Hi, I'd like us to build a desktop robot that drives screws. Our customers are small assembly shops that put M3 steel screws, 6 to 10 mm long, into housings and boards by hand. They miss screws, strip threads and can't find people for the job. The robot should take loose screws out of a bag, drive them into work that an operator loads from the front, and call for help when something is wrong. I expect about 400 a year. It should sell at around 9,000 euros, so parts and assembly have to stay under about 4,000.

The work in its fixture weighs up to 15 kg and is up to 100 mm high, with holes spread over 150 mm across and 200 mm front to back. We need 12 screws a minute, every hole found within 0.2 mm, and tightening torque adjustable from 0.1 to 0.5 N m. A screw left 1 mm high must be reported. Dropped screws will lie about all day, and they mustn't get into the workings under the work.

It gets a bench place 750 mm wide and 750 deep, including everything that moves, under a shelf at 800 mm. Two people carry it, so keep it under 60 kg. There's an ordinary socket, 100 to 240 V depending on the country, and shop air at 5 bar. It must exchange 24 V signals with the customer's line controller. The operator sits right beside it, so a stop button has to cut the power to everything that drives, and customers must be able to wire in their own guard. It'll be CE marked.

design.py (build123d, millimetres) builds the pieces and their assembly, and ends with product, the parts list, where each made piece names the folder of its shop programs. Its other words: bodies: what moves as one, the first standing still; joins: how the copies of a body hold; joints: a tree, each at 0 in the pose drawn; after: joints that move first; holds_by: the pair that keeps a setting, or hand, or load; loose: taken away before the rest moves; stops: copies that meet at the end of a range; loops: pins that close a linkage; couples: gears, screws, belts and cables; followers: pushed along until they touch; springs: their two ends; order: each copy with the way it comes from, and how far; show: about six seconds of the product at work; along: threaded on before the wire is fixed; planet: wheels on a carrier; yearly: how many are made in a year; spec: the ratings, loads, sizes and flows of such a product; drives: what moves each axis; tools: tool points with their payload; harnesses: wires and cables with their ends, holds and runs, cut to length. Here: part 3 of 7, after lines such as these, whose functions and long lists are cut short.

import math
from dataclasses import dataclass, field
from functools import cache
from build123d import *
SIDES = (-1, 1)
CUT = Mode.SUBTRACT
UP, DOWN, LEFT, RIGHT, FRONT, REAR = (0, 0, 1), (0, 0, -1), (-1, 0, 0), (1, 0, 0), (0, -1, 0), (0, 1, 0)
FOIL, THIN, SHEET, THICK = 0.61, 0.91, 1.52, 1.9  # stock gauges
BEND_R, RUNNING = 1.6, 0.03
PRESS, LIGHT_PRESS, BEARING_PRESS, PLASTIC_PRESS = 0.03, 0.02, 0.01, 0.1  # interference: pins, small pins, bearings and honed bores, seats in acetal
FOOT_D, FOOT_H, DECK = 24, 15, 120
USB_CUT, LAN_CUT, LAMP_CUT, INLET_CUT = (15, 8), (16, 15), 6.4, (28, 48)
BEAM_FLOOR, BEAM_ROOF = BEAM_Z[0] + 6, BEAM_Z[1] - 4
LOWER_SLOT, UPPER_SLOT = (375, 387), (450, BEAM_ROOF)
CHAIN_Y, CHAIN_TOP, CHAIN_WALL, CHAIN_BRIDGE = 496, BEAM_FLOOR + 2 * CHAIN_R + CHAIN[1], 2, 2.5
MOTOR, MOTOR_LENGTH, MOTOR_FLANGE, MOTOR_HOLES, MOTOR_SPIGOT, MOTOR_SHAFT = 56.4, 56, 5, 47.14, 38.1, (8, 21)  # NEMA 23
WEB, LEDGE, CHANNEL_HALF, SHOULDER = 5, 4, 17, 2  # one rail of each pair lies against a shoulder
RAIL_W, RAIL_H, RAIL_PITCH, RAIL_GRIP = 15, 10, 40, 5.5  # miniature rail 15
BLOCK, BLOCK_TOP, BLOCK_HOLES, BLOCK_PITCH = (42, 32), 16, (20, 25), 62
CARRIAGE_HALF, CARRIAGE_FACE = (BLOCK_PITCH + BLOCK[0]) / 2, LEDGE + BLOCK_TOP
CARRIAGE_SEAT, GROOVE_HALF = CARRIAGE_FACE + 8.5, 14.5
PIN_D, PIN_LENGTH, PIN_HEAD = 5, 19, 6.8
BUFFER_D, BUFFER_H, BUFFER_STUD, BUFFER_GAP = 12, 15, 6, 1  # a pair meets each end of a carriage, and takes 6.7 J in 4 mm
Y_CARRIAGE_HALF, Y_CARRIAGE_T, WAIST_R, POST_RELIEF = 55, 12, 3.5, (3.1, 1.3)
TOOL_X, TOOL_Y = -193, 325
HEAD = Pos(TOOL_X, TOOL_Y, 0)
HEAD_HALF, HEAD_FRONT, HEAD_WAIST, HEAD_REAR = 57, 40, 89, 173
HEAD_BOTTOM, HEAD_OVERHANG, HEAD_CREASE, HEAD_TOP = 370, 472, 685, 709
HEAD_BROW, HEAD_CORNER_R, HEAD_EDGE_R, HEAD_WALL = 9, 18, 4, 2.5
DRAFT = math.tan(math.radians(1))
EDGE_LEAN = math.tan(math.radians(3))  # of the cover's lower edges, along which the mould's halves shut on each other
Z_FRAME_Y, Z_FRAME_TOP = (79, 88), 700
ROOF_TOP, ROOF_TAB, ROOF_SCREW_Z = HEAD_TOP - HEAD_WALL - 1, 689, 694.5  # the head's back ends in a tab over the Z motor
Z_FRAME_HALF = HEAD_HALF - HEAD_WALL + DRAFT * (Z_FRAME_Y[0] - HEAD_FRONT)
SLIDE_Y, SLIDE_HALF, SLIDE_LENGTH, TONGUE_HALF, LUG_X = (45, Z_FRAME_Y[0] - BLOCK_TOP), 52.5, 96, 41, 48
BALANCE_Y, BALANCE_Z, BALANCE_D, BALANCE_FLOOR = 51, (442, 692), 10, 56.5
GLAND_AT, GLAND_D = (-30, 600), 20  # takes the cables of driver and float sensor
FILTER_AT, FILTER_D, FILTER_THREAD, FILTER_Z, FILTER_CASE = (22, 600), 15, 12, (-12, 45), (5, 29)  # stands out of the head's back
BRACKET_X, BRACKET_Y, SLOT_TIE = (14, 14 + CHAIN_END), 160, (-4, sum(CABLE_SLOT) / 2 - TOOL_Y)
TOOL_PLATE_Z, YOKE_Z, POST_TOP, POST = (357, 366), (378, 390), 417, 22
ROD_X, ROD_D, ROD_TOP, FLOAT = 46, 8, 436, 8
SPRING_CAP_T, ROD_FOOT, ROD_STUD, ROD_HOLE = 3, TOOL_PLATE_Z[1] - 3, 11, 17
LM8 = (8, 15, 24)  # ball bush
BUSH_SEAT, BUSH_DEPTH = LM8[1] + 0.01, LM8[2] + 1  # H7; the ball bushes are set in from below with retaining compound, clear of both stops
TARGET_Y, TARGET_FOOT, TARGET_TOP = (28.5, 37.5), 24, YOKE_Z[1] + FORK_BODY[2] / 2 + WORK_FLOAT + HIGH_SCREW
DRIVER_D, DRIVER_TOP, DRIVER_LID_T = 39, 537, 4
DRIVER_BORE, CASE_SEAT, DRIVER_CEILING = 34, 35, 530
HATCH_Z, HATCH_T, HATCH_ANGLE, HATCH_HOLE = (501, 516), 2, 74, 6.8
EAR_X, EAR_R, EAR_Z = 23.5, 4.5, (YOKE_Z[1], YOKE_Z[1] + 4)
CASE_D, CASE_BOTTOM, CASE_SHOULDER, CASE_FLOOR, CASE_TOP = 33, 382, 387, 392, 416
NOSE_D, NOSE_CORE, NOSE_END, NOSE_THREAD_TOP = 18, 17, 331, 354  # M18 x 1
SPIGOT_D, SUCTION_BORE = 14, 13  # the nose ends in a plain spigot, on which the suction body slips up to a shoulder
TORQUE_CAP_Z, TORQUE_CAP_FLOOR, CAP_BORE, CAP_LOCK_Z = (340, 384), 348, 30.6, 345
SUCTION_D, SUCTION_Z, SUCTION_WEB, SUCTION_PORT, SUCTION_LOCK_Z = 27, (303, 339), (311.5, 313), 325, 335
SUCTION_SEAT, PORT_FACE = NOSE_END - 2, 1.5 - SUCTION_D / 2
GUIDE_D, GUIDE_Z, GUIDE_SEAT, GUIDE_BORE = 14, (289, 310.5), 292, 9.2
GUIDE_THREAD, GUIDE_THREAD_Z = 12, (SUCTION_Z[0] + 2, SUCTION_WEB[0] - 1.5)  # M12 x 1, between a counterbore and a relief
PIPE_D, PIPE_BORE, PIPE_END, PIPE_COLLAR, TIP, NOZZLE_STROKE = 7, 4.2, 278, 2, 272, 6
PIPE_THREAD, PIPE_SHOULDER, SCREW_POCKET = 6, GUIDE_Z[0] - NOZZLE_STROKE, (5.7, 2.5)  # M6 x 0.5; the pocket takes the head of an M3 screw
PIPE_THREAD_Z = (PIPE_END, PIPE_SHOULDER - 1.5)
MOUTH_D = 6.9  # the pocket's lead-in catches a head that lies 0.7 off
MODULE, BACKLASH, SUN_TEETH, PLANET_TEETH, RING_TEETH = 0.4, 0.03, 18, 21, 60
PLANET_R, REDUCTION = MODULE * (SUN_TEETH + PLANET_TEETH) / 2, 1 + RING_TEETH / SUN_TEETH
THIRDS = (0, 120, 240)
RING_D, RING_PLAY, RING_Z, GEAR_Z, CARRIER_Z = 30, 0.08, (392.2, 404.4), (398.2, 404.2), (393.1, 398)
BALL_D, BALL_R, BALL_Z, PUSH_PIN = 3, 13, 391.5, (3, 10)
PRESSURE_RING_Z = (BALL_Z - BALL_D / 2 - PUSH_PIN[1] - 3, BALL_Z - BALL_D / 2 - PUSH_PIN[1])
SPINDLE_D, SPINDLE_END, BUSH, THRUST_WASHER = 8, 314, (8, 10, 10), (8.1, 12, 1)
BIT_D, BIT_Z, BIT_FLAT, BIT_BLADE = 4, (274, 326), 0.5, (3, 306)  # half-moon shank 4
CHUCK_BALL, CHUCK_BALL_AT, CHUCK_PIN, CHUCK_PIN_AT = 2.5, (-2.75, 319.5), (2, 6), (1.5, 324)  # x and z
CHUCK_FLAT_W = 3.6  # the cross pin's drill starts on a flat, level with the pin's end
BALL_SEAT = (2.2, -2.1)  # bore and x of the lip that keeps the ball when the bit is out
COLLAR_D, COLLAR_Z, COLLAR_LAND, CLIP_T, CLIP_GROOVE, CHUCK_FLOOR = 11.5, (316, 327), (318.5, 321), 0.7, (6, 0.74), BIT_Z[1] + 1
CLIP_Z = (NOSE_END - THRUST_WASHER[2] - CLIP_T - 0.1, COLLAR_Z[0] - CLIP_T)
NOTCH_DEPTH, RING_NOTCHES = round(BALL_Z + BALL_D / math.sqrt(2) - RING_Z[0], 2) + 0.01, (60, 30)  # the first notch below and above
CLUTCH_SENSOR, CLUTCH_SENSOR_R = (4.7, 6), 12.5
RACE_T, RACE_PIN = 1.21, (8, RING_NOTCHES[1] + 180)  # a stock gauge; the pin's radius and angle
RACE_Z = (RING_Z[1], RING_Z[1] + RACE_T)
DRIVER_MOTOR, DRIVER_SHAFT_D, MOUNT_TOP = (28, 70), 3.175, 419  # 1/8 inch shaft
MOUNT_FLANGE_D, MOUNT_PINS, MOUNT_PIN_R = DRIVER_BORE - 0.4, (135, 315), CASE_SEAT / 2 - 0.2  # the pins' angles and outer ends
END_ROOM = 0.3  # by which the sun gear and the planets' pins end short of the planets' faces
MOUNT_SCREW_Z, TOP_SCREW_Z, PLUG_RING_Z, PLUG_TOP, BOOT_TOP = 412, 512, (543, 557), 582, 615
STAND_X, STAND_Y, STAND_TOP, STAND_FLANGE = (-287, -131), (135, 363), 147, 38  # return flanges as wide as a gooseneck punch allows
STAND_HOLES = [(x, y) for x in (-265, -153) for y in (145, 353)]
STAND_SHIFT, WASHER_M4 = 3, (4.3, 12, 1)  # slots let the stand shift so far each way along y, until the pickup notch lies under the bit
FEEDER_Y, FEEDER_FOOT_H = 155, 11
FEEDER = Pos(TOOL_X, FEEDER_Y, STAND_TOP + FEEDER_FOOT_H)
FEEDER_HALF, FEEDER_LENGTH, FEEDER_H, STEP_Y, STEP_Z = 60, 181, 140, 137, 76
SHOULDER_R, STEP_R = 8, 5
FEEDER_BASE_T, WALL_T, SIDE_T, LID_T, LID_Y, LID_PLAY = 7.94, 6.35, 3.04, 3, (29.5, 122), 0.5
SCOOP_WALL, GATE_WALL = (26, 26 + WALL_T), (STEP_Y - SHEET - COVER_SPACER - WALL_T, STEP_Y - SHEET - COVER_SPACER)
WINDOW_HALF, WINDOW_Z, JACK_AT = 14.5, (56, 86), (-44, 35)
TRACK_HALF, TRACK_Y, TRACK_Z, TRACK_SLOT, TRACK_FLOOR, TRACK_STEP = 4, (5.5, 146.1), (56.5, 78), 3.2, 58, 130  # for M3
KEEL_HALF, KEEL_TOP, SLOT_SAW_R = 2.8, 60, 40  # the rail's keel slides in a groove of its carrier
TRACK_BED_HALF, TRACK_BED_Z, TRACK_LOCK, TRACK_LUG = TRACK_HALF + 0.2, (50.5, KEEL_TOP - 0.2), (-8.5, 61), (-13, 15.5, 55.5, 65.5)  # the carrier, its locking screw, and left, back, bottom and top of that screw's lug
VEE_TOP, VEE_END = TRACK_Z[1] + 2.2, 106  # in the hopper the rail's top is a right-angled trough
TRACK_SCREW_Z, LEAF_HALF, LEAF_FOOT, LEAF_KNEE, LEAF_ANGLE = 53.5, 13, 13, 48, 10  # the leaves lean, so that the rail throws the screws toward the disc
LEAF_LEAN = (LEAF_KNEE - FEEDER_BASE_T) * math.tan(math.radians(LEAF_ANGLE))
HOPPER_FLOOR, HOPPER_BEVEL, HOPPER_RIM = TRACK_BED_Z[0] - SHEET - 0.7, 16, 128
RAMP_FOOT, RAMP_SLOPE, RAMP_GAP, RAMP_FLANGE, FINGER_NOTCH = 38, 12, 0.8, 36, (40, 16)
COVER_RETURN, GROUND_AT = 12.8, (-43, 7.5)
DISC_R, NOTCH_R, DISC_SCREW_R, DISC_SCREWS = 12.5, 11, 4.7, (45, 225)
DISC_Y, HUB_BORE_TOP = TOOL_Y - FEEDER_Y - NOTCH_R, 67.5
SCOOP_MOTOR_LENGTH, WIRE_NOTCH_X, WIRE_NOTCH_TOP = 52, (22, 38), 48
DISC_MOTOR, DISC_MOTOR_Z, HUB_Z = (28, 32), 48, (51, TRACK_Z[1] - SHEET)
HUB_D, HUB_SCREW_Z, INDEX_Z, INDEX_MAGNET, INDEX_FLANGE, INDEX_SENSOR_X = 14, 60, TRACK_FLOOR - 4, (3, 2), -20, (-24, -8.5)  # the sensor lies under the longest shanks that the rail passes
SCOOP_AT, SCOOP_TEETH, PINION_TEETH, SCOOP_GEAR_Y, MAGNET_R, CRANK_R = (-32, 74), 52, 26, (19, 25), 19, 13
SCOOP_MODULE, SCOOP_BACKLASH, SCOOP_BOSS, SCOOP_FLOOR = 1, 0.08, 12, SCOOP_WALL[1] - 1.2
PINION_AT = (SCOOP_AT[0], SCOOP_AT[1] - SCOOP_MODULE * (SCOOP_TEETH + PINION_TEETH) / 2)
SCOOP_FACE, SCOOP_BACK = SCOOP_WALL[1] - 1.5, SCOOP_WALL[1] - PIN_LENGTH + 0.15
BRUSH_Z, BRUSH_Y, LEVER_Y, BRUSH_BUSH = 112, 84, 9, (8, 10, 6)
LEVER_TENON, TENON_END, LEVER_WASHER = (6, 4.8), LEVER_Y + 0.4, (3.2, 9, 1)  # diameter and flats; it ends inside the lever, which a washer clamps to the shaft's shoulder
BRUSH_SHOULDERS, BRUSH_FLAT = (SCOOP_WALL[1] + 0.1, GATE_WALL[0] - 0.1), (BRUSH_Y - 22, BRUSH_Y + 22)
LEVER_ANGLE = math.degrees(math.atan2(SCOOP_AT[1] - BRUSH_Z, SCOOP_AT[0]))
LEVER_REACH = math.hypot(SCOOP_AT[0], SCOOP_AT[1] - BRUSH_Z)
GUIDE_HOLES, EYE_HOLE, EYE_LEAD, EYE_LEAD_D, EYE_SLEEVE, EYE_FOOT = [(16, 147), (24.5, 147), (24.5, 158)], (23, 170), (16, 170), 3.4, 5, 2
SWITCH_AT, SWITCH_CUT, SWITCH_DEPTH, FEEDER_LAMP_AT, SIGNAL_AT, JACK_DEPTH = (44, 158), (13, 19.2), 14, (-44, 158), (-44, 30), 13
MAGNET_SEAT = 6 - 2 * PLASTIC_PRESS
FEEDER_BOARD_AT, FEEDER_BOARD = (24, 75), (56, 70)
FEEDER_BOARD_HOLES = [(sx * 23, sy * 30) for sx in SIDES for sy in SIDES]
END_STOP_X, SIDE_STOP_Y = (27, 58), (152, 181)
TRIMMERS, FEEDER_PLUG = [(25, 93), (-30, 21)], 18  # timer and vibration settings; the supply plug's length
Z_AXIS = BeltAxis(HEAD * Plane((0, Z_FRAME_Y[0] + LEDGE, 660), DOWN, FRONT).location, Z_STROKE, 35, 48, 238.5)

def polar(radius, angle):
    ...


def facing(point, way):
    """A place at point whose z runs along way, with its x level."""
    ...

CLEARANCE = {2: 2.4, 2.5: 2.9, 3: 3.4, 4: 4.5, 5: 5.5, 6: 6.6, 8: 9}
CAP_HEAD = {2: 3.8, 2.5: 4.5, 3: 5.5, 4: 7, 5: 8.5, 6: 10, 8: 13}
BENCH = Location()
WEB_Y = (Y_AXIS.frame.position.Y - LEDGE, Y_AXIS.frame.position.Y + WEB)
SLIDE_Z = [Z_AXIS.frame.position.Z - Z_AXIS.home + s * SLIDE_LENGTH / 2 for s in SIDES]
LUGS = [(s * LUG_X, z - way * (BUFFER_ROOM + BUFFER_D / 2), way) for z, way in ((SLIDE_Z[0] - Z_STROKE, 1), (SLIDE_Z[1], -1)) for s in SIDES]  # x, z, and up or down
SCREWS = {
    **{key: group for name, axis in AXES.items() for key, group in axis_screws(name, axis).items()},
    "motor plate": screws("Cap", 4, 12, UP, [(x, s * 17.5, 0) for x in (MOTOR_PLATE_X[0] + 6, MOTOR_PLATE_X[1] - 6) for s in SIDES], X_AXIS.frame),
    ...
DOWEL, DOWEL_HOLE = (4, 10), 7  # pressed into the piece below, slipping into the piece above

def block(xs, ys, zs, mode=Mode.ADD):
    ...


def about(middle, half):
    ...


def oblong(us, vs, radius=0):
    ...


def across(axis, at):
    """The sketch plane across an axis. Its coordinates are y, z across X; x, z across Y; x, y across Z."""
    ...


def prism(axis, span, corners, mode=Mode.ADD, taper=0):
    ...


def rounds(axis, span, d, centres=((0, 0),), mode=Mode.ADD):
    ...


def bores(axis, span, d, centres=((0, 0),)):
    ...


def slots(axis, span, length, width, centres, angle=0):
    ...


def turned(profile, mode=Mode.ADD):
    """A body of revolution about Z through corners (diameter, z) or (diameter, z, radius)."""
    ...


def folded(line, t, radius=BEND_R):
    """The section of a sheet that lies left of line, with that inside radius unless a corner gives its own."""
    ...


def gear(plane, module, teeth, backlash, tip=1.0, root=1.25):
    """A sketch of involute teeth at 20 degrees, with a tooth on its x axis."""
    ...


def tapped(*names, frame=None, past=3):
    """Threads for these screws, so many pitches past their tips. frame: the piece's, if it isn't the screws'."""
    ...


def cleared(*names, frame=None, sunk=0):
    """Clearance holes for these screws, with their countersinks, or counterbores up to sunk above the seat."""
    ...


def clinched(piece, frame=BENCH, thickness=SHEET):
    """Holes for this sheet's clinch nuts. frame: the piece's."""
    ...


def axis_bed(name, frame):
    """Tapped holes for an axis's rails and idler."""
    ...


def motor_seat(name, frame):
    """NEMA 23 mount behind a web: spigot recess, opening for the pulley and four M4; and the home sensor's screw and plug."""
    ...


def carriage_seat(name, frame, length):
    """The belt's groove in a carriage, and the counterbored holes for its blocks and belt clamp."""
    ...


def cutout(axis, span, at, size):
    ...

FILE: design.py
def make_carriage():
    """Two bars reach through the beam's slots to the Z frame, and the buffers meet its waist between them"""
    face, xs = WEB_Y[0] - BLOCK_TOP - TOOL_Y, about(0, Y_CARRIAGE_HALF)
    with BuildPart() as part:
        block(xs, (face - Y_CARRIAGE_T, face), (LOWER_SLOT[0] + 1, BEAM_ROOF - 1))
        block(xs, (face - CARRIAGE_SEAT + CARRIAGE_FACE, face), (BEAM_FLOOR + 4, LOWER_SLOT[1]))
        for low, high in (LOWER_SLOT, UPPER_SLOT):
            block(xs, (Z_FRAME_Y[1], face), (low + 1, high - 1))
        for s in SIDES:
            prism("Y", (Z_FRAME_Y[1], face), oblong((s * CARRIAGE_HALF, s * 2 * CARRIAGE_HALF), (LOWER_SLOT[1], UPPER_SLOT[0]), WAIST_R), CUT)
        carriage_seat("y", HEAD, xs[1] - xs[0])
        tapped("head")
    return part.part


# ---- Head
def make_z_frame():
    with BuildPart() as part:
        block(about(0, Z_FRAME_HALF), Z_FRAME_Y, (HEAD_BOTTOM, Z_FRAME_TOP))
        block(about(0, CHANNEL_HALF), (Z_FRAME_Y[0], Z_FRAME_Y[0] + LEDGE), (HEAD_BOTTOM, Z_FRAME_TOP), CUT)
        block((RAIL_W / 2 - Z_AXIS.gauge, -CHANNEL_HALF), (Z_FRAME_Y[0] - SHOULDER, Z_FRAME_Y[0]), (HEAD_BOTTOM, Z_AXIS.frame.position.Z - MOTOR / 2))
        axis_bed("z", HEAD)
        motor_seat("z", HEAD)
        bores("Y", Z_FRAME_Y, 4, [(s * Z_AXIS.gauge, BALANCE_Z[1]) for s in SIDES])
        cleared("head", "head back", "lugs")
        tapped("head cover")
    return part.part


def make_buffer_lug():
    """Stands on the Z frame and holds a buffer in the way of the slide's shoulder"""
    y = sum(SLIDE_Y) / 2
    with BuildPart() as part:
        block(about(0, BUFFER_D / 2), (y - BUFFER_D / 2, Z_FRAME_Y[0]), about(0, BUFFER_D / 2))
        bores("Z", about(0, BUFFER_D / 2), 4, [(0, y)])
        tapped("lugs", frame=HEAD * Pos(LUGS[0][0], 0, LUGS[0][1]))
    return part.part


def make_z_slide():
    low, high = SLIDE_Z
    half = [(TONGUE_HALF, TOOL_PLATE_Z[1], 0), (TONGUE_HALF, low, 3.5), (SLIDE_HALF, low, 1), (SLIDE_HALF, high, 1)]
    with BuildPart() as part:
        prism("Y", SLIDE_Y, half + [(-x, z, r) for x, z, r in half[::-1]])
        for s in SIDES:  # beds of the balance springs
            prism("Y", (SLIDE_Y[0], BALANCE_FLOOR), oblong(about(s * Z_AXIS.gauge, 6), (BALANCE_Z[0] - 6, high + 6), 5), CUT)
            block((s * Z_AXIS.gauge, s * SLIDE_HALF), (SLIDE_Y[0], BALANCE_FLOOR), (BALANCE_Z[0] - 6, low), CUT)
        bores("Y", SLIDE_Y, 4, [(s * Z_AXIS.gauge, BALANCE_Z[0]) for s in SIDES])
        carriage_seat("z", HEAD, 2 * (high - TOOL_PLATE_Z[1]))
        tapped("tool plate")
    return part.part


def head_body(inset, past):
    """The head's outside, or the room inside it: drafted toward the rear, with a sloping brow and round edges."""
    front, rear, bottom, half = HEAD_FRONT + inset, HEAD_REAR + past, HEAD_BOTTOM - past, HEAD_HALF - inset
    crown = HEAD_REAR - HEAD_CORNER_R
    top = [(y, HEAD_TOP - inset - DRAFT * (crown - y)) for y in (front + HEAD_BROW, rear)]
    plan = [(half + DRAFT * (y - HEAD_FRONT), y) for y in (front - 1, rear + 1)]
    with BuildPart() as part:
        prism("X", about(0, 2 * half), [(front, bottom), (front, HEAD_CREASE, 20 - inset), (*top[0], 8 - inset), top[1], (rear, bottom)])
        prism("Z", (bottom, HEAD_TOP + 5), plan + [(-x, y) for x, y in plan[::-1]], Mode.INTERSECT)
        fillet(part.edges().filter_by(lambda e: abs(e.center().X) > half - 1 and e.center().Y < rear - 1 and e.center().Z > bottom + 1), HEAD_EDGE_R - inset)
    return part.part


def head_edge():
    """The cover's free edge, seen from the side: skirt, waist, overhang and shoulder."""
    skirt, rear, top = [(y, HEAD_BOTTOM + EDGE_LEAN * (y - HEAD_FRONT)) for y in (0, HEAD_WAIST)], HEAD_REAR - 0.1, HEAD_TOP + 0.2
    return [*skirt, (HEAD_WAIST, HEAD_OVERHANG - EDGE_LEAN * (rear - HEAD_WAIST), 2), (rear, HEAD_OVERHANG, 2), (rear, top, HEAD_CORNER_R), (0, top)]


def head_moulding():
    """Moulded shell, drawn off forward; the slide comes out of its open bottom."""
    crown = HEAD_REAR - HEAD_CORNER_R
    notch = [(HEAD_HALF - HEAD_EDGE_R + DRAFT * (y - HEAD_FRONT), y, r) for y, r in ((crown, HEAD_WALL / 2), (HEAD_REAR, 0))]
    with BuildPart() as part:
        add(head_body(0, 0))
        add(head_body(HEAD_WALL, 2), mode=CUT)
        prism("X", about(0, 2 * HEAD_HALF), head_edge(), Mode.INTERSECT)
        prism("Z", (HEAD_CREASE, HEAD_TOP + 1), notch + [(-x, y, r) for x, y, r in notch[::-1]], CUT)
    return part.part


def make_head_cover():
    with BuildPart() as part:
        add(head_moulding())
        bores("X", about(0, 2 * HEAD_HALF), CLEARANCE[3], [(p.position.Y, p.position.Z) for p in SCREWS["head cover"].places[:3]])
    return part.part


def make_head_back():
    """Floor, back, rounded shoulder and roof of the motor room over the beam; screwed to the Z frame at both ends, it makes a closed box with it."""
    line = [(Z_FRAME_Y[1], HEAD_OVERHANG + 40), (Z_FRAME_Y[1], HEAD_OVERHANG), (HEAD_REAR, HEAD_OVERHANG),
            (HEAD_REAR, ROOF_TOP, HEAD_CORNER_R - 4), (Z_FRAME_Y[1], ROOF_TOP - DRAFT * (HEAD_REAR - Z_FRAME_Y[1])), (Z_FRAME_Y[1], ROOF_TAB)]
    with BuildPart() as part:
        prism("X", about(0, Z_FRAME_HALF - 0.2), folded(line, SHEET))
        bores("Y", (HEAD_REAR - SHEET, HEAD_REAR), GLAND_D + 0.2, [GLAND_AT])
        bores("Y", (HEAD_REAR - SHEET, HEAD_REAR), FILTER_THREAD + 0.2, [FILTER_AT])
        block((-42, -6), (HEAD_REAR - 22, HEAD_REAR), (HEAD_OVERHANG, HEAD_OVERHANG + 8), CUT)  # cable way
        clinched("Head back", HEAD)
        cleared("cable bracket")
    return part.part


def make_cable_bracket():
    """Reaches through the beam's cable slot and carries the chain's moving end"""
    top = CHAIN_TOP + SHEET
    with BuildPart() as part:
        prism("X", BRACKET_X, folded([(CHAIN_Y - TOOL_Y + 8, top), (BRACKET_Y, top), (BRACKET_Y, HEAD_OVERHANG), (BRACKET_Y - 22, HEAD_OVERHANG)], SHEET))
        prism("Z", (CHAIN_TOP, top), oblong((SLOT_TIE[0] - 7, BRACKET_X[0] + 4), about(SLOT_TIE[1] + 4, 3), 2))  # finger that keeps the cables off the slot's edges
        clinched("Cable bracket", HEAD)
    return part.part


# ---- Floating holder
def make_tool_plate():
    arm = about(ROD_X, POST / 2)
    half = [(CASE_D / 2 + 1.5, CASE_D / 2 + 2, 6), (CASE_D / 2 + 1.5, 10, 2), (arm[0], 10, 6), (arm[0], -POST / 2, 10), (arm[1], -POST / 2, 10),
            (arm[1], 20, 10), (TONGUE_HALF, SLIDE_Y[0], 6), (TONGUE_HALF, SLIDE_Y[1], 2)]
    with BuildPart() as part:
        prism("Z", TOOL_PLATE_Z, half + [(-x, y, r) for x, y, r in half[::-1]])
        bores("Z", (ROD_FOOT, TOOL_PLATE_Z[1]), ROD_D + 0.01, [(s * ROD_X, 0) for s in SIDES])
        cleared("rods")
        cleared("tool plate", sunk=4)
        tapped("target", past=8)
    return part.part


def make_float_target():
    """A blade that stands in the float sensor's fork; the light passes over its edge when a screw is left high"""
    with BuildPart() as part:
        prism("Y", TARGET_Y, folded([(-TARGET_FOOT, TOOL_PLATE_Z[1]), (SHEET / 2, TOOL_PLATE_Z[1]), (SHEET / 2, TARGET_TOP)], SHEET))
        cleared("target")
    return part.part


def make_yoke():
    """Open to the front; its two posts hold the ball bushes, and their closed tops take the springs and the float's stop."""
    end, rods = ROD_X + POST / 2, [(s * ROD_X, 0) for s in SIDES]
    half = [(end, -POST / 2, 3), (end, POST / 2, 3), (ROD_X - POST / 2 - 3, POST / 2, 5), (ROD_X - POST / 2 - 3, 27, 6)]
    with BuildPart() as part:
        prism("Z", YOKE_Z, half + [(-x, y, r) for x, y, r in half[::-1]])
        for x, y in rods:
            prism("Z", (YOKE_Z[1], POST_TOP), oblong(about(x, POST / 2), about(y, POST / 2), 3))
        slots("Z", YOKE_Z, 2 * (CASE_D + 0.4), CASE_D + 0.4, [(0, -CASE_D / 2 - 0.2)], 90)
        with Locations([facing((x, y, YOKE_Z[0]), DOWN) for x, y in rods]):
            CounterSinkHole(BUSH_SEAT / 2, LM8[1] / 2 + 0.3, BUSH_DEPTH, 90)
        bores("Z", (YOKE_Z[0], POST_TOP), ROD_D + 0.5, rods)
        tapped("float sensor")
        tapped("ears", past=8)
    return part.part


def make_float_rod():
    """Hardened and ground to g6 for the ball bush; its M5 stud and hole stay soft."""
    top = ROD_TOP + ROD_STUD
    with BuildPart() as part:
        turned([(5, ROD_FOOT), (ROD_D - 0.6, ROD_FOOT), (ROD_D - 0.01, ROD_FOOT + 0.3), (ROD_D - 0.01, ROD_TOP - 0.3), (ROD_D - 0.6, ROD_TOP), (5, ROD_TOP),
                (5, top - 0.5), (4, top), (0, top), (0, ROD_FOOT + ROD_HOLE), (5, ROD_FOOT + ROD_HOLE)])
    return part.part


def make_stop_collar():
    with BuildPart() as part:
        rounds("Z", (TOOL_PLATE_Z[1], YOKE_Z[0]), 19)
        bores("Z", (TOOL_PLATE_Z[1], YOKE_Z[0]), ROD_D + 0.1)
    return part.part


def make_spring_cap():
    """Seats the float spring; its sleeve ends the float."""
    low, top = POST_TOP + FLOAT, ROD_TOP + SPRING_CAP_T
    with BuildPart() as part:
        turned([(ROD_D + 0.1, low), (11, low), (11, ROD_TOP), (15, ROD_TOP), (15, top - 1), (13, top), (CLEARANCE[5], top), (CLEARANCE[5], ROD_TOP), (ROD_D + 0.1, ROD_TOP)])
    return part.part


# ---- Driver
AT_MOUNT_PINS = [Rot(0, 0, a) * facing((MOUNT_PIN_R, 0, MOUNT_SCREW_Z), LEFT) for a in MOUNT_PINS]


def mount_pin_holes():
    """Reamed for two pins that slip through the gear case into the motor mount; the housing keeps them in."""
    with Locations(AT_MOUNT_PINS):
        Cylinder((CHUCK_PIN[0] + LIGHT_PRESS) / 2, 2 * (CHUCK_PIN[1] + 0.3), mode=CUT)


def gear_case_blank(flange):
    spigot, neck, seat, tip, shoulder = CASE_SEAT - 0.05, CAP_BORE - 0.2, BUSH[1] - LIGHT_PRESS, SPIGOT_D - 0.05, SUCTION_Z[1]
    with BuildPart() as part:
        turned([(seat, NOSE_END), (tip - 1, NOSE_END), (tip, NOSE_END + 0.5), (tip, shoulder), (NOSE_D - 1.2, shoulder), (NOSE_D, shoulder + 0.6),
                (NOSE_D, CASE_BOTTOM), (neck, CASE_BOTTOM), (neck, CASE_SHOULDER), (CASE_D, CASE_SHOULDER),
                (CASE_D, EAR_Z[0]), (flange, EAR_Z[0]), (flange, EAR_Z[1]), (spigot, EAR_Z[1]), (spigot, CASE_TOP - 0.5), (spigot - 1, CASE_TOP),
                (RING_D + 1, CASE_TOP), (RING_D, CASE_TOP - 0.5), (RING_D, CASE_FLOOR), (seat, CASE_FLOOR)])
    return part.part

def make_gear_case():
    with BuildPart() as part:
        add(gear_case_blank(DRIVER_D))
        with BuildSketch(across("Z", EAR_Z[0])) as flange:
            Circle(DRIVER_D / 2)
            SlotCenterToCenter(2 * EAR_X, 2 * EAR_R)
            fillet(flange.vertices().filter_by_position(Axis.X, *about(0, DRIVER_D / 2)), 5)
            Circle(RING_D / 2, mode=CUT)
        extrude(amount=EAR_Z[1] - EAR_Z[0])
        bores("Z", (CASE_BOTTOM, CASE_FLOOR), BALL_D + 0.1, [polar(BALL_R, a + RING_NOTCHES[0]) for a in THIRDS])
        cleared("ears", "motor mount")
        mount_pin_holes()
    return part.part


def make_driver_housing():
    zs = (EAR_Z[1], DRIVER_TOP - DRIVER_LID_T)
    with BuildPart() as part:
        rounds("Z", zs, DRIVER_D)
        bores("Z", zs, DRIVER_BORE)
        bores("Z", (zs[0], CASE_TOP + 1), CASE_SEAT)
        bores("Y", (-DRIVER_D / 2, 0), HATCH_HOLE, [(0, sum(HATCH_Z) / 2)])
        cleared("motor mount", "driver top", "hatch")
    return part.part


def make_driver_top():
    low, shoulder, spigot = HATCH_Z[0], DRIVER_TOP - DRIVER_LID_T, DRIVER_BORE - 0.2
    with BuildPart() as part:
        turned([(25, low), (spigot - 1, low), (spigot, low + 0.5), (spigot, shoulder), (DRIVER_D, shoulder), (DRIVER_D, DRIVER_TOP - 1),
                (DRIVER_D - 2, DRIVER_TOP), (16, DRIVER_TOP), (16, DRIVER_CEILING), (25, DRIVER_CEILING)])
        bores("Y", (-DRIVER_D / 2, 0), HATCH_HOLE, [(0, sum(HATCH_Z) / 2)])
        tapped("driver top", "hatch")
    return part.part


def make_driver_hatch():
    """Covers the hole through which the leads are tucked in."""
    with BuildPart() as part:
        rounds("Z", HATCH_Z, DRIVER_D + 2 * HATCH_T)
        bores("Z", HATCH_Z, DRIVER_D)
        prism("Z", HATCH_Z, [(0, 0), *(polar(DRIVER_D, 270 + s * HATCH_ANGLE / 2) for s in SIDES)], Mode.INTERSECT)
        cleared("hatch")
    return part.part


def sensor_openings(zs, pin_hole):
    """In a disc in the gear case: a bore round the sun gear, a slot for the clutch's sensor and a hole for the race's pin."""
    width = CLUTCH_SENSOR[0] + 0.1
    bores("Z", zs, 10)
    slots("Z", zs, 3 * width, width, [polar(CLUTCH_SENSOR_R + width, RING_NOTCHES[1])], RING_NOTCHES[1])
    bores("Z", zs, pin_hole, [polar(*RACE_PIN)])


def make_motor_mount():
    """Carries the driver's motor and the clutch's sensor, and backs the thrust race. Its flange, on the gear case's rim, sets the gears' end play"""
    zs = (RACE_Z[1], MOUNT_TOP)
    with BuildPart() as part:
        rounds("Z", zs, RING_D - 0.04)
        rounds("Z", (CASE_TOP, MOUNT_TOP), MOUNT_FLANGE_D)
        sensor_openings(zs, CHUCK_PIN[0] - LIGHT_PRESS)
        cleared("driver motor", sunk=MOUNT_TOP - RACE_Z[1])
        tapped("motor mount")
        mount_pin_holes()
    return part.part


def make_thrust_race():
    """Hardened and polished strip, pinned against turning: the ring gear slips on it in grease"""
    with BuildPart() as part:
        rounds("Z", RACE_Z, RING_D - 0.3)
        sensor_openings(RACE_Z, CHUCK_PIN[0] + 0.2)
    return part.part


def make_sun_gear():
    zs = (GEAR_Z[0] + END_ROOM, GEAR_Z[1] + 1)
    with BuildPart() as part:
        extrude(gear(across("Z", zs[0]), MODULE, SUN_TEETH, BACKLASH), zs[1] - zs[0])
        bores("Z", zs, DRIVER_SHAFT_D - BEARING_PRESS)
    return part.part


def make_planet_gear():
    with BuildPart() as part:
        extrude(gear(across("Z", GEAR_Z[0]), MODULE, PLANET_TEETH, BACKLASH), GEAR_Z[1] - GEAR_Z[0])
        bores("Z", GEAR_Z, PUSH_PIN[0] + RUNNING)
    return part.part


def ring_teeth():
    return gear(across("Z", RING_Z[0]), MODULE, RING_TEETH, -BACKLASH, tip=1.25, root=0.9)


def make_ring_gear():
    """Three balls in its lower notches hold it until the set torque presses them down; the sensor then sees the upper ones pass"""
    side = NOTCH_DEPTH * math.sqrt(2)
    with BuildPart() as part:
        rounds("Z", RING_Z, RING_D - RING_PLAY)
        extrude(ring_teeth(), RING_Z[1] - RING_Z[0], mode=CUT)
        with Locations([Rot(0, 0, first + a) * Pos(BALL_R, 0, z) * Rot(45, 0, 0) for first, z in zip(RING_NOTCHES, RING_Z) for a in THIRDS]):
            Box(2 * BALL_D, side, side, mode=CUT)
    return part.part


def make_spindle():
    """Planet carrier, output shaft and quick chuck in one: a cross pin drives the bit, and a ball keeps it in"""
    d, (root, width) = SPINDLE_D - RUNNING, CLIP_GROOVE
    grooves = [corner for z in sorted(CLIP_Z) for corner in ((d, z), (root, z), (root, z + width), (d, z + width))]
    with BuildPart() as part:
        turned([(BIT_D, SPINDLE_END), (d - 0.6, SPINDLE_END), (d, SPINDLE_END + 0.3), *grooves,
                (d, CARRIER_Z[0]), (22, CARRIER_Z[0]), (22, CARRIER_Z[1]), (0, CARRIER_Z[1]), (0, CHUCK_FLOOR), (BIT_D, CHUCK_FLOOR)])
        bores("Z", CARRIER_Z, PUSH_PIN[0] - LIGHT_PRESS, [polar(PLANET_R, a) for a in THIRDS])
        block(about(0, SPINDLE_D / 2), (CHUCK_PIN[1] / 2, SPINDLE_D / 2), about(CHUCK_PIN_AT[1], CHUCK_FLAT_W / 2), CUT)
        bores("Y", about(0, SPINDLE_D / 2), CHUCK_PIN[0] - LIGHT_PRESS, [CHUCK_PIN_AT])
        bores("X", (-SPINDLE_D / 2, 0), BALL_SEAT[0], [(0, CHUCK_BALL_AT[1])])
        bores("X", (-SPINDLE_D / 2, BALL_SEAT[1]), CHUCK_BALL + 0.1, [(0, CHUCK_BALL_AT[1])])
    return part.part


def make_chuck_collar():
    """Its land holds the ball in the bit's groove; pushed up, it lets the ball out into its mouth"""
    (low, high), land, mouth, seat = COLLAR_Z, SPINDLE_D + RUNNING, 9.2, 9.8
    with BuildPart() as part:
        turned([(mouth, low), (COLLAR_D, low), (COLLAR_D, high), (seat, high), (seat, COLLAR_LAND[1]), (land, COLLAR_LAND[1]), (land, COLLAR_LAND[0]), (mouth, COLLAR_LAND[0] - 0.6)])
    return part.part


def make_pressure_ring():
    with BuildPart() as part:
        rounds("Z", PRESSURE_RING_Z, RING_D - 0.6)
        bores("Z", PRESSURE_RING_Z, NOSE_D + 0.2)
    return part.part


def make_torque_cap():
    """Screws up the nose, M18 x 1, to load the clutch spring."""
    low, high = TORQUE_CAP_Z
    with BuildPart() as part:
        turned([(NOSE_D, low), (CASE_D - 3, low), (CASE_D, low + 3), (CASE_D, high), (CAP_BORE, high), (CAP_BORE, TORQUE_CAP_FLOOR), (NOSE_D, TORQUE_CAP_FLOOR)])
        bores("Y", (0, CASE_D / 2), 3, [(0, CAP_LOCK_Z)])
    return part.part


def make_suction_body():
    """Its top face seats and seals on the nose's shoulder. With its set screw eased it pulls off, hose and all, and bares the chuck."""
    (low, high), (start, stop), relief = SUCTION_Z, GUIDE_THREAD_Z, GUIDE_THREAD + 0.2
    with BuildPart() as part:
        turned([(relief, low), (SUCTION_D - 6, low), (SUCTION_D, low + 8), (SUCTION_D, high), (SPIGOT_D, high), (SPIGOT_D, SUCTION_SEAT), (SUCTION_BORE, SUCTION_SEAT),
                (SUCTION_BORE, SUCTION_WEB[1]), (6, SUCTION_WEB[1]), (6, SUCTION_WEB[0]), (relief, SUCTION_WEB[0]), (relief, stop), (GUIDE_THREAD, stop), (GUIDE_THREAD, start), (relief, start)])
        block((-SUCTION_D, PORT_FACE), about(0, SUCTION_D), about(SUCTION_PORT, 6.5), CUT)
        bores("X", (PORT_FACE, 0), 5, [(0, SUCTION_PORT)])
        bores("Y", (0, SUCTION_D / 2), 3, [(0, SUCTION_LOCK_Z)])
    return part.part


def make_nozzle_guide():
    low, high = GUIDE_Z
    with BuildPart() as part:
        turned([(PIPE_D, low), (GUIDE_D - 2, low), (GUIDE_D, low + 1), (GUIDE_D, SUCTION_Z[0]), (GUIDE_THREAD, SUCTION_Z[0]), (GUIDE_THREAD, high - 0.6), (GUIDE_THREAD - 1.2, high),
                (GUIDE_BORE, high), (GUIDE_BORE, GUIDE_SEAT), (PIPE_D, GUIDE_SEAT)])
    return part.part


def make_vacuum_pipe():
    d, collar, top = PIPE_D - 0.05, GUIDE_BORE - 0.2, GUIDE_SEAT + PIPE_COLLAR
    with BuildPart() as part:
        turned([(PIPE_BORE, PIPE_END), (PIPE_THREAD - 0.6, PIPE_END), (PIPE_THREAD, PIPE_END + 0.3), (PIPE_THREAD, PIPE_SHOULDER), (d, PIPE_SHOULDER), (d, GUIDE_SEAT),
                (collar, GUIDE_SEAT), (collar, top), (PIPE_BORE, top)])
    return part.part


def make_mouthpiece():
    """Knurled, like the nozzle guide and the torque cap."""
    (pocket, depth), top, mouth = SCREW_POCKET, PIPE_SHOULDER, PIPE_THREAD + 0.1
    with BuildPart() as part:
        turned([(MOUTH_D, TIP), (7.8, TIP), (8.5, TIP + 4), (8.5, top), (mouth, top), (mouth, PIPE_THREAD_Z[1]), (PIPE_THREAD, PIPE_THREAD_Z[1]), (PIPE_THREAD, PIPE_END - 1.5),
                (PIPE_BORE, PIPE_END - 1.5), (PIPE_BORE, TIP + depth), (pocket, TIP + depth), (pocket, TIP + (MOUTH_D - pocket) / 2)])
    return part.part


# ---- Feeder
BRUSH = FEEDER * facing((0, 0, BRUSH_Z), REAR)
SCOOP = FEEDER * facing((SCOOP_AT[0], 0, SCOOP_AT[1]), REAR)
PINION = FEEDER * facing((PINION_AT[0], 0, PINION_AT[1]), REAR)
DISC = FEEDER * Pos(0, DISC_Y)
RAMP = FEEDER * Pos(0, RAMP_FOOT, HOPPER_FLOOR + SHEET + RAMP_GAP) * Rot(RAMP_SLOPE, 0, 0)


def make_feeder_stand():
    left, right = STAND_X
    line = [(right - STAND_FLANGE, DECK), (right, DECK), (right, STAND_TOP), (left, STAND_TOP), (left, DECK), (left + STAND_FLANGE, DECK)]
    with BuildPart() as part:
        prism("Y", STAND_Y, folded(line, THICK, 2))
        for zs, width in (((DECK, DECK + THICK), CLEARANCE[4]), ((STAND_TOP - THICK, STAND_TOP), CAP_HEAD[4] + 1)):  # for the screws, and over them for the key
            slots("Z", zs, width + 2 * STAND_SHIFT, width, STAND_HOLES, 90)
        cleared("feeder feet", frame=BENCH, sunk=STAND_TOP - DECK)
        clinched("Feeder stand", thickness=THICK)
    return part.part


def make_end_stop():
    with BuildPart() as part:
        prism("X", END_STOP_X, folded([(-SHEET - 0.2, 2.5), (-SHEET - 0.2, -FEEDER_FOOT_H), (12.5, -FEEDER_FOOT_H)], SHEET))
        cleared("end stop")
    return part.part


def make_side_stop():
    outer = FEEDER_HALF + SIDE_T + SHEET + 0.2
    with BuildPart() as part:
        prism("Y", SIDE_STOP_Y, folded([(outer - 20, -FEEDER_FOOT_H), (outer, -FEEDER_FOOT_H), (outer, 19)], SHEET))
        cleared("side stop")
    return part.part


def make_feeder_base():
    with BuildPart() as part:
        block(about(0, FEEDER_HALF), (SHEET + 3, FEEDER_LENGTH - SHEET), (0, FEEDER_BASE_T))
        bores("Z", (0, FEEDER_BASE_T), 3, [(FEEDER_BOARD_AT[0] + x, FEEDER_BOARD_AT[1] + y) for x, y in FEEDER_BOARD_HOLES])
        cleared("walls")
        tapped("feeder feet", "feeder sides", "step cover")
        tapped("socket cover", "leaf feet", "disc bracket", past=8)
    return part.part


def feeder_wall(ys, headroom):
    """A cross wall of the hopper, with a window that leaves this headroom over the rail, a notch for wires and a seat for the brush shaft's bush."""
    block(about(0, FEEDER_HALF), ys, (FEEDER_BASE_T, FEEDER_H - LID_T))
    prism("Y", ys, oblong(about(0, TRACK_BED_HALF + 0.6), (TRACK_BED_Z[0] - 2, TRACK_Z[1] + headroom), 2.5), CUT)
    prism("Y", ys, oblong(WIRE_NOTCH_X, (0, WIRE_NOTCH_TOP), 5), CUT)
    bores("Y", ys, BRUSH_BUSH[1] - LIGHT_PRESS, [(0, BRUSH_Z)])
    tapped("walls", "feeder sides")


def make_scoop_wall():
    """The magnets act through the thin floor of its ring pocket"""
    with BuildPart() as part:
        feeder_wall(SCOOP_WALL, 4)
        block(about(0, FEEDER_HALF), (SCOOP_WALL[0], LID_Y[0]), (FEEDER_H - LID_T, FEEDER_H))  # backs the socket cover and locates the lid
        bores("Y", (SCOOP_WALL[0], SCOOP_FLOOR), 2 * MAGNET_R + 11, [SCOOP_AT])
        rounds("Y", SCOOP_WALL, SCOOP_BOSS, [SCOOP_AT])
        bores("Y", SCOOP_WALL, PIN_D - PRESS, [SCOOP_AT])
        bores("Y", SCOOP_WALL, 7.1, [PINION_AT])
        cleared("scoop motor")
    return part.part


def make_gate_wall():
    with BuildPart() as part:
        feeder_wall(GATE_WALL, 6)
        bores("Y", GATE_WALL, 3, [(p.position.X, p.position.Z) for p in SCREWS["step top"].places])  # M3 for the spacers
        tapped("gate", "hold down")
    return part.part


@cache
def make_right_feeder_side():
    with BuildPart() as part:
        prism("X", (FEEDER_HALF, FEEDER_HALF + SIDE_T), [(0, -SHEET, 3), (FEEDER_LENGTH, -SHEET, 1), (FEEDER_LENGTH, STEP_Z, STEP_R), (STEP_Y, STEP_Z, BEND_R),
                                                       (STEP_Y, FEEDER_H, STEP_R), (0, FEEDER_H, SHOULDER_R)])
        cleared("feeder sides", "hopper")
    return part.part


def make_left_feeder_side():
    with BuildPart() as part:
        add(make_right_feeder_side())
        mirror(about=Plane.YZ, mode=Mode.REPLACE)
    return part.part


def make_socket_cover():
    with BuildPart() as part:
        prism("X", about(0, FEEDER_HALF - 0.2), folded([(SCOOP_WALL[0], FEEDER_H), (0, FEEDER_H, SHOULDER_R - SHEET), (0, -SHEET), (COVER_RETURN, -SHEET)], SHEET))
        prism("Y", (0, SHEET), oblong(about(0, WINDOW_HALF), WINDOW_Z, 1.5), CUT)
        bores("Y", (0, SHEET), 8.2, [JACK_AT])
        bores("Y", (0, SHEET), 6.2, TRIMMERS)
        cleared("socket cover")
        clinched("Socket cover", FEEDER)
    return part.part


def make_step_cover():
    line = [(FEEDER_LENGTH, 0), (FEEDER_LENGTH, STEP_Z, STEP_R - SHEET), (STEP_Y, STEP_Z), (STEP_Y, FEEDER_H, STEP_R - SHEET), (LID_Y[1], FEEDER_H)]
    ledge = (STEP_Z - SHEET, STEP_Z)
    with BuildPart() as part:
        prism("X", about(0, FEEDER_HALF - 0.2), folded(line, SHEET))
        block(about(0, 7), (STEP_Y - SHEET, DISC_Y), (ledge[0], TRACK_Z[1] + 9), CUT)
        bores("Z", ledge, 2 * DISC_R + 3, [(0, DISC_Y)])
        bores("Z", ledge, LAMP_CUT, [FEEDER_LAMP_AT])
        bores("Z", ledge, EYE_LEAD_D, [(s * EYE_LEAD[0], EYE_LEAD[1]) for s in SIDES])
        cutout("Z", ledge, SWITCH_AT, SWITCH_CUT)
        bores("Y", (FEEDER_LENGTH - SHEET, FEEDER_LENGTH), 6.2, [SIGNAL_AT])
        bores("Y", (STEP_Y - SHEET, STEP_Y), 5, [(p.position.X, p.position.Z) for p in SCREWS["hold down"].places])  # for the key
        clinched("Step cover", FEEDER)
        cleared("step cover", "step top")
    return part.part


def make_hopper_lid():
    zs = (FEEDER_H - LID_T, FEEDER_H)
    with BuildPart() as part:
        prism("Z", zs, oblong(about(0, FEEDER_HALF - 0.3), (LID_Y[0] + LID_PLAY, LID_Y[1] - LID_PLAY), 2))
        slots("Z", zs, FINGER_NOTCH[0], 2 * FINGER_NOTCH[1], [(-FEEDER_HALF, sum(LID_Y) / 2)], 90)  # finger notch
    return part.part


def make_hopper():
    """The screws lie in the well left of the rail; those that fall to the right slide back over it"""
    well = [(-FEEDER_HALF, HOPPER_FLOOR + HOPPER_BEVEL), (HOPPER_BEVEL - FEEDER_HALF, HOPPER_FLOOR), (TRACK_HALF + 3, HOPPER_FLOOR), (TRACK_HALF + 3, VEE_TOP + 0.5)]
    with BuildPart() as part:
        prism("Y", (SCOOP_WALL[1] + 0.1, GATE_WALL[0] - 0.1), folded([(-FEEDER_HALF, HOPPER_RIM), *well, (FEEDER_HALF, 109), (FEEDER_HALF, HOPPER_RIM)], SHEET, 2))
        clinched("Hopper", FEEDER)
    return part.part


def make_hopper_ramp():
    """The well's floor. It hangs on the rail's carrier and shakes with it, so that the screws run down to the magnets. Its y runs up the slope"""
    slope, left, root = math.radians(RAMP_SLOPE), SHEET + RAMP_GAP - FEEDER_HALF, -TRACK_BED_HALF - THIN - 1.2
    length, bevel = round((GATE_WALL[0] - RAMP_FOOT - 2) / math.cos(slope)), HOPPER_BEVEL - 1.3
    depth = length * math.tan(slope)
    with BuildPart() as part:
        prism("Y", (0, length), folded([(-TRACK_BED_HALF, -depth), (-TRACK_BED_HALF, THIN), (left, THIN)], THIN, 1))
        block((root, 0), (0, RAMP_FLANGE), (-depth, THIN), CUT)
        prism("X", (root, 0), [(0, 0), (length, -depth), (0, -depth)], CUT)
        prism("X", (root, 0), [(length, -2), (length, -depth), (length - depth * math.tan(slope), -depth)], CUT)
        prism("Z", (0, THIN), [(left, 0), (left + bevel, 0), (left, bevel / math.sin(slope))], CUT)
        cleared("ramp", frame=RAMP)
    return part.part


def make_feeder_rail():
    """Its trough turns the screws lengthwise, and they hang by their heads in its slot, which runs out in front of the hopper. One screw frees it to be drawn out through the window."""
    (front, rear), (low, high), step = TRACK_Y, TRACK_Z, TRACK_FLOOR + 6
    apex = high - TRACK_SLOT / 2
    with BuildPart() as part:
        prism("X", about(0, TRACK_HALF), [(front, low), (TRACK_STEP - 1, low, 1), (TRACK_STEP - 1, step, 3.5), (rear, step), (rear, high), (VEE_END + 8, high, 4), (VEE_END, VEE_TOP), (front, VEE_TOP)])
        prism("Y", TRACK_Y, [(0, apex), *((s * (VEE_TOP - apex), VEE_TOP) for s in SIDES)], CUT)
        slots("X", about(0, TRACK_SLOT / 2), 2 * (rear - SCOOP_WALL[1] + SLOT_SAW_R), 2 * SLOT_SAW_R, [(rear, TRACK_FLOOR + SLOT_SAW_R)])
        for s in SIDES:
            block((s * KEEL_HALF, s * TRACK_HALF), TRACK_Y, (low, KEEL_TOP), CUT)
        tapped("rail plate")
    return part.part


def make_rail_carrier():
    """Stays on the leaves, with vibrator, chute and ramp, when the rail is drawn out of its groove"""
    ys, side, (left, back, low, top) = (TRACK_Y[0], TRACK_STEP), TRACK_BED_HALF, TRACK_LUG
    with BuildPart() as part:
        block(about(0, side), ys, TRACK_BED_Z)
        prism("Z", (low, TRACK_BED_Z[1]), [(left, ys[0]), (side, ys[0]), (side, ys[1]), (-side, ys[1]), (-side, back, 3.5), (left, back)])
        block((left, -side), (ys[0], back), (low, top))
        block(about(0, KEEL_HALF + 0.05), ys, (TRACK_Z[0], top), CUT)
        tapped("tall leaf", "short leaf")
        tapped("chute", "ramp", "vibrator", past=7)
        bores("Y", (ys[0], back), SCREWS["rail lock"].d, [TRACK_LOCK])
    return part.part


def make_rail_plate():
    """The rail's handle in the window. It seats on the carrier's end, which brings the rail back to its gap at the disc."""
    ys = (TRACK_Y[0] - SHEET, TRACK_Y[0])
    with BuildPart() as part:
        prism("Y", ys, oblong(about(0, LEAF_HALF), (TRACK_Z[0] + 0.2, WINDOW_Z[1] - 0.7), 1))
        slots("Y", ys, 17, TRACK_SLOT, [(0, WINDOW_Z[1] - 12)], 90)
        cleared("rail plate", "rail lock")
    return part.part


def leaf(y, top):
    """A spring blade under one end of the rail's carrier; slots in its foot set the rail's gap to the disc."""
    prism("X", about(0, LEAF_HALF), folded([(y, top), (y, LEAF_KNEE), (y + LEAF_LEAN, FEEDER_BASE_T), (y + LEAF_LEAN + LEAF_FOOT, FEEDER_BASE_T)], FOIL, 2.5))
    slots("Z", about(FEEDER_BASE_T, FOIL), CLEARANCE[3] + 1.2, CLEARANCE[3], [tuple(p.position)[:2] for p in SCREWS["leaf feet"].places], 90)


def make_tall_leaf():
    with BuildPart() as part:
        leaf(TRACK_Y[0] - FOIL, TRACK_Z[0] - 0.2)
        cleared("tall leaf")
    return part.part


def make_short_leaf():
    with BuildPart() as part:
        leaf(TRACK_STEP, TRACK_Z[0] - 0.2)
        cleared("short leaf")
    return part.part


def make_chute():
    """Strips the screws from the magnets and leads them onto the rail"""
    with BuildPart() as part:
        prism("Y", (SCOOP_WALL[1] + 0.6, SCOOP_WALL[1] + 27), folded([(-TRACK_BED_HALF, TRACK_BED_Z[0]), (-TRACK_BED_HALF, VEE_TOP + 0.5), (-26, VEE_TOP + 10.5)], FOIL, 1))
        cleared("chute")
    return part.part


def setting_slots(name, ys):
    """A plate's ears, slotted to set it up or down on these screws to suit the heads that pass under it."""
    seats = [(p.position.X, p.position.Z) for p in SCREWS[name].places]
    prism("Y", ys, oblong(about(0, seats[1][0] + 4.5), about(seats[1][1], 6), 1))
    slots("Y", ys, CLEARANCE[3] + 3, CLEARANCE[3], seats, 90)


def make_gate_plate():
    """Its tongue straddles the heads on the rail, and a notch clears the brush shaft."""
    ys = (GATE_WALL[0] - THIN, GATE_WALL[0])
    with BuildPart() as part:
        prism("Y", ys, oblong(about(0, 9), (TRACK_Z[1] + 7.5, TRACK_Z[1] + 28), 1))
        prism("Y", ys, oblong(about(0, TRACK_HALF + 1.2), (TRACK_Z[1] + 0.5, TRACK_Z[1] + 10), 0.5))
        prism("Y", ys, oblong(about(0, 3.2), (TRACK_Z[1] - 2, TRACK_Z[1] + 3), 1), CUT)
        setting_slots("gate", ys)
        bores("Y", ys, 14, [(0, BRUSH_Z)])
    return part.part


def make_hold_down_plate():
    with BuildPart() as part:
        prism("X", about(0, TRACK_HALF), folded([(GATE_WALL[1], TRACK_Z[1] + 20), (GATE_WALL[1], TRACK_Z[1] + 3), (TRACK_Y[1], TRACK_Z[1] + 3)], THIN, 1))
        setting_slots("hold down", (GATE_WALL[1], GATE_WALL[1] + THIN))
    return part.part


def make_scoop_wheel():
    """Gear, magnet carrier and crank; its z runs along the feeder's y"""
    with BuildPart() as part:
        extrude(gear(across("Z", SCOOP_GEAR_Y[0]), SCOOP_MODULE, SCOOP_TEETH, SCOOP_BACKLASH), SCOOP_GEAR_Y[1] - SCOOP_GEAR_Y[0])
        rounds("Z", (SCOOP_BACK, SCOOP_GEAR_Y[0]), 2 * CRANK_R + 10)
        rounds("Z", (SCOOP_GEAR_Y[1], SCOOP_FACE), 2 * MAGNET_R + 10)
        bores("Z", (SCOOP_WALL[0] - 0.1, SCOOP_FACE), SCOOP_BOSS + 1)
        bores("Z", (SCOOP_BACK, SCOOP_FACE), PIN_D + 0.1)
        bores("Z", (SCOOP_FACE - 3, SCOOP_FACE), MAGNET_SEAT, [polar(MAGNET_R, a) for a in THIRDS])
        bores("Z", (SCOOP_BACK, LEVER_Y + PUSH_PIN[1]), PUSH_PIN[0] - PLASTIC_PRESS, [polar(CRANK_R, -LEVER_ANGLE)])
    return part.part


def make_scoop_pinion():
    zs = (SCOOP_GEAR_Y[0] - 1, SCOOP_GEAR_Y[1])
    with BuildPart() as part:
        extrude(gear(across("Z", zs[0]), SCOOP_MODULE, PINION_TEETH, SCOOP_BACKLASH), zs[1] - zs[0])
        bores("Z", zs, 4 - PLASTIC_PRESS)
        block((1.5, 2.5), about(0, 2), zs)  # flat for the motor's shaft
    return part.part


def make_brush_shaft():
    """Its z runs along the feeder's y, its y downward"""
    collar, journal = BRUSH_SHOULDERS, BRUSH_BUSH[0] - 0.05
    with BuildPart() as part:
        turned([(0, TENON_END), (LEVER_TENON[0], TENON_END), (LEVER_TENON[0], LEVER_Y + THICK), (journal, LEVER_Y + THICK),
                (journal, collar[0]), (9.5, collar[0]), (9.5, collar[1]), (journal, collar[1]), (journal, GATE_WALL[1]), (0, GATE_WALL[1])])
        for s in SIDES:
            block(about(0, 5), (s * 3, s * 5), BRUSH_FLAT, CUT)
            block(about(0, 5), (s * LEVER_TENON[1] / 2, s * 5), (LEVER_Y, LEVER_Y + THICK), CUT)
        cleared("brush", frame=BRUSH)
        tapped("lever", frame=BRUSH)
    return part.part


def make_brush_lever():
    """The crank pin runs in its slot"""
    with BuildPart() as part:
        with BuildSketch(across("Z", LEVER_Y)):
            SlotCenterPoint(polar((LEVER_REACH + CRANK_R) / 2, -LEVER_ANGLE), (0, 0), 10)
            with Locations(polar(LEVER_REACH, -LEVER_ANGLE)):
                SlotCenterToCenter(2 * CRANK_R + 1, PUSH_PIN[0] + 0.2, rotation=-LEVER_ANGLE, mode=CUT)
        extrude(amount=THICK)
        with BuildSketch(across("Z", LEVER_Y)):
            Circle(LEVER_TENON[0] / 2 + 0.1)
            Rectangle(8, LEVER_TENON[1] + 0.1, mode=Mode.INTERSECT)
        extrude(amount=THICK, mode=CUT)
    return part.part


def make_disc_bracket():
    line = [(INDEX_FLANGE, INDEX_Z + 6), (INDEX_FLANGE, DISC_MOTOR_Z), (21, DISC_MOTOR_Z), (21, FEEDER_BASE_T), (39, FEEDER_BASE_T)]
    with BuildPart() as part:
        prism("Y", about(DISC_Y, 15), folded(line, SHEET))
        bores("Z", (DISC_MOTOR_Z, DISC_MOTOR_Z + SHEET), 22.2, [(0, DISC_Y)])
        bores("X", INDEX_SENSOR_X, 5, [(DISC_Y, INDEX_Z)])
        cleared("disc motor", "disc bracket")
    return part.part


def make_disc_hub():
    """A magnet in its side marks the disc's home, and a pin in its top centres the disc"""
    with BuildPart() as part:
        rounds("Z", HUB_Z, HUB_D)
        bores("Z", HUB_Z, DOWEL[0] - LIGHT_PRESS)
        bores("Z", (HUB_Z[0], HUB_BORE_TOP), 5)
        bores("X", (-HUB_D / 2, INDEX_MAGNET[1] - HUB_D / 2), INDEX_MAGNET[0] + 0.1, [(0, INDEX_Z)])
        tapped("hub", "disc")
    return part.part


def make_escapement_disc():
    zs = (HUB_Z[1], TRACK_Z[1])
    with BuildPart() as part:
        rounds("Z", zs, 2 * DISC_R)
        bores("Z", zs, DOWEL[0] + LIGHT_PRESS)
        for a in range(0, 360, 90):
            slots("Z", zs, TRACK_SLOT + 6, TRACK_SLOT, [polar(NOTCH_R + 3, a)], a)
        slots("Z", zs, CLEARANCE[2] + 1, CLEARANCE[2], [polar(DISC_SCREW_R, a) for a in DISC_SCREWS], DISC_SCREWS[0] + 90)  # to set a notch to the rail
    return part.part
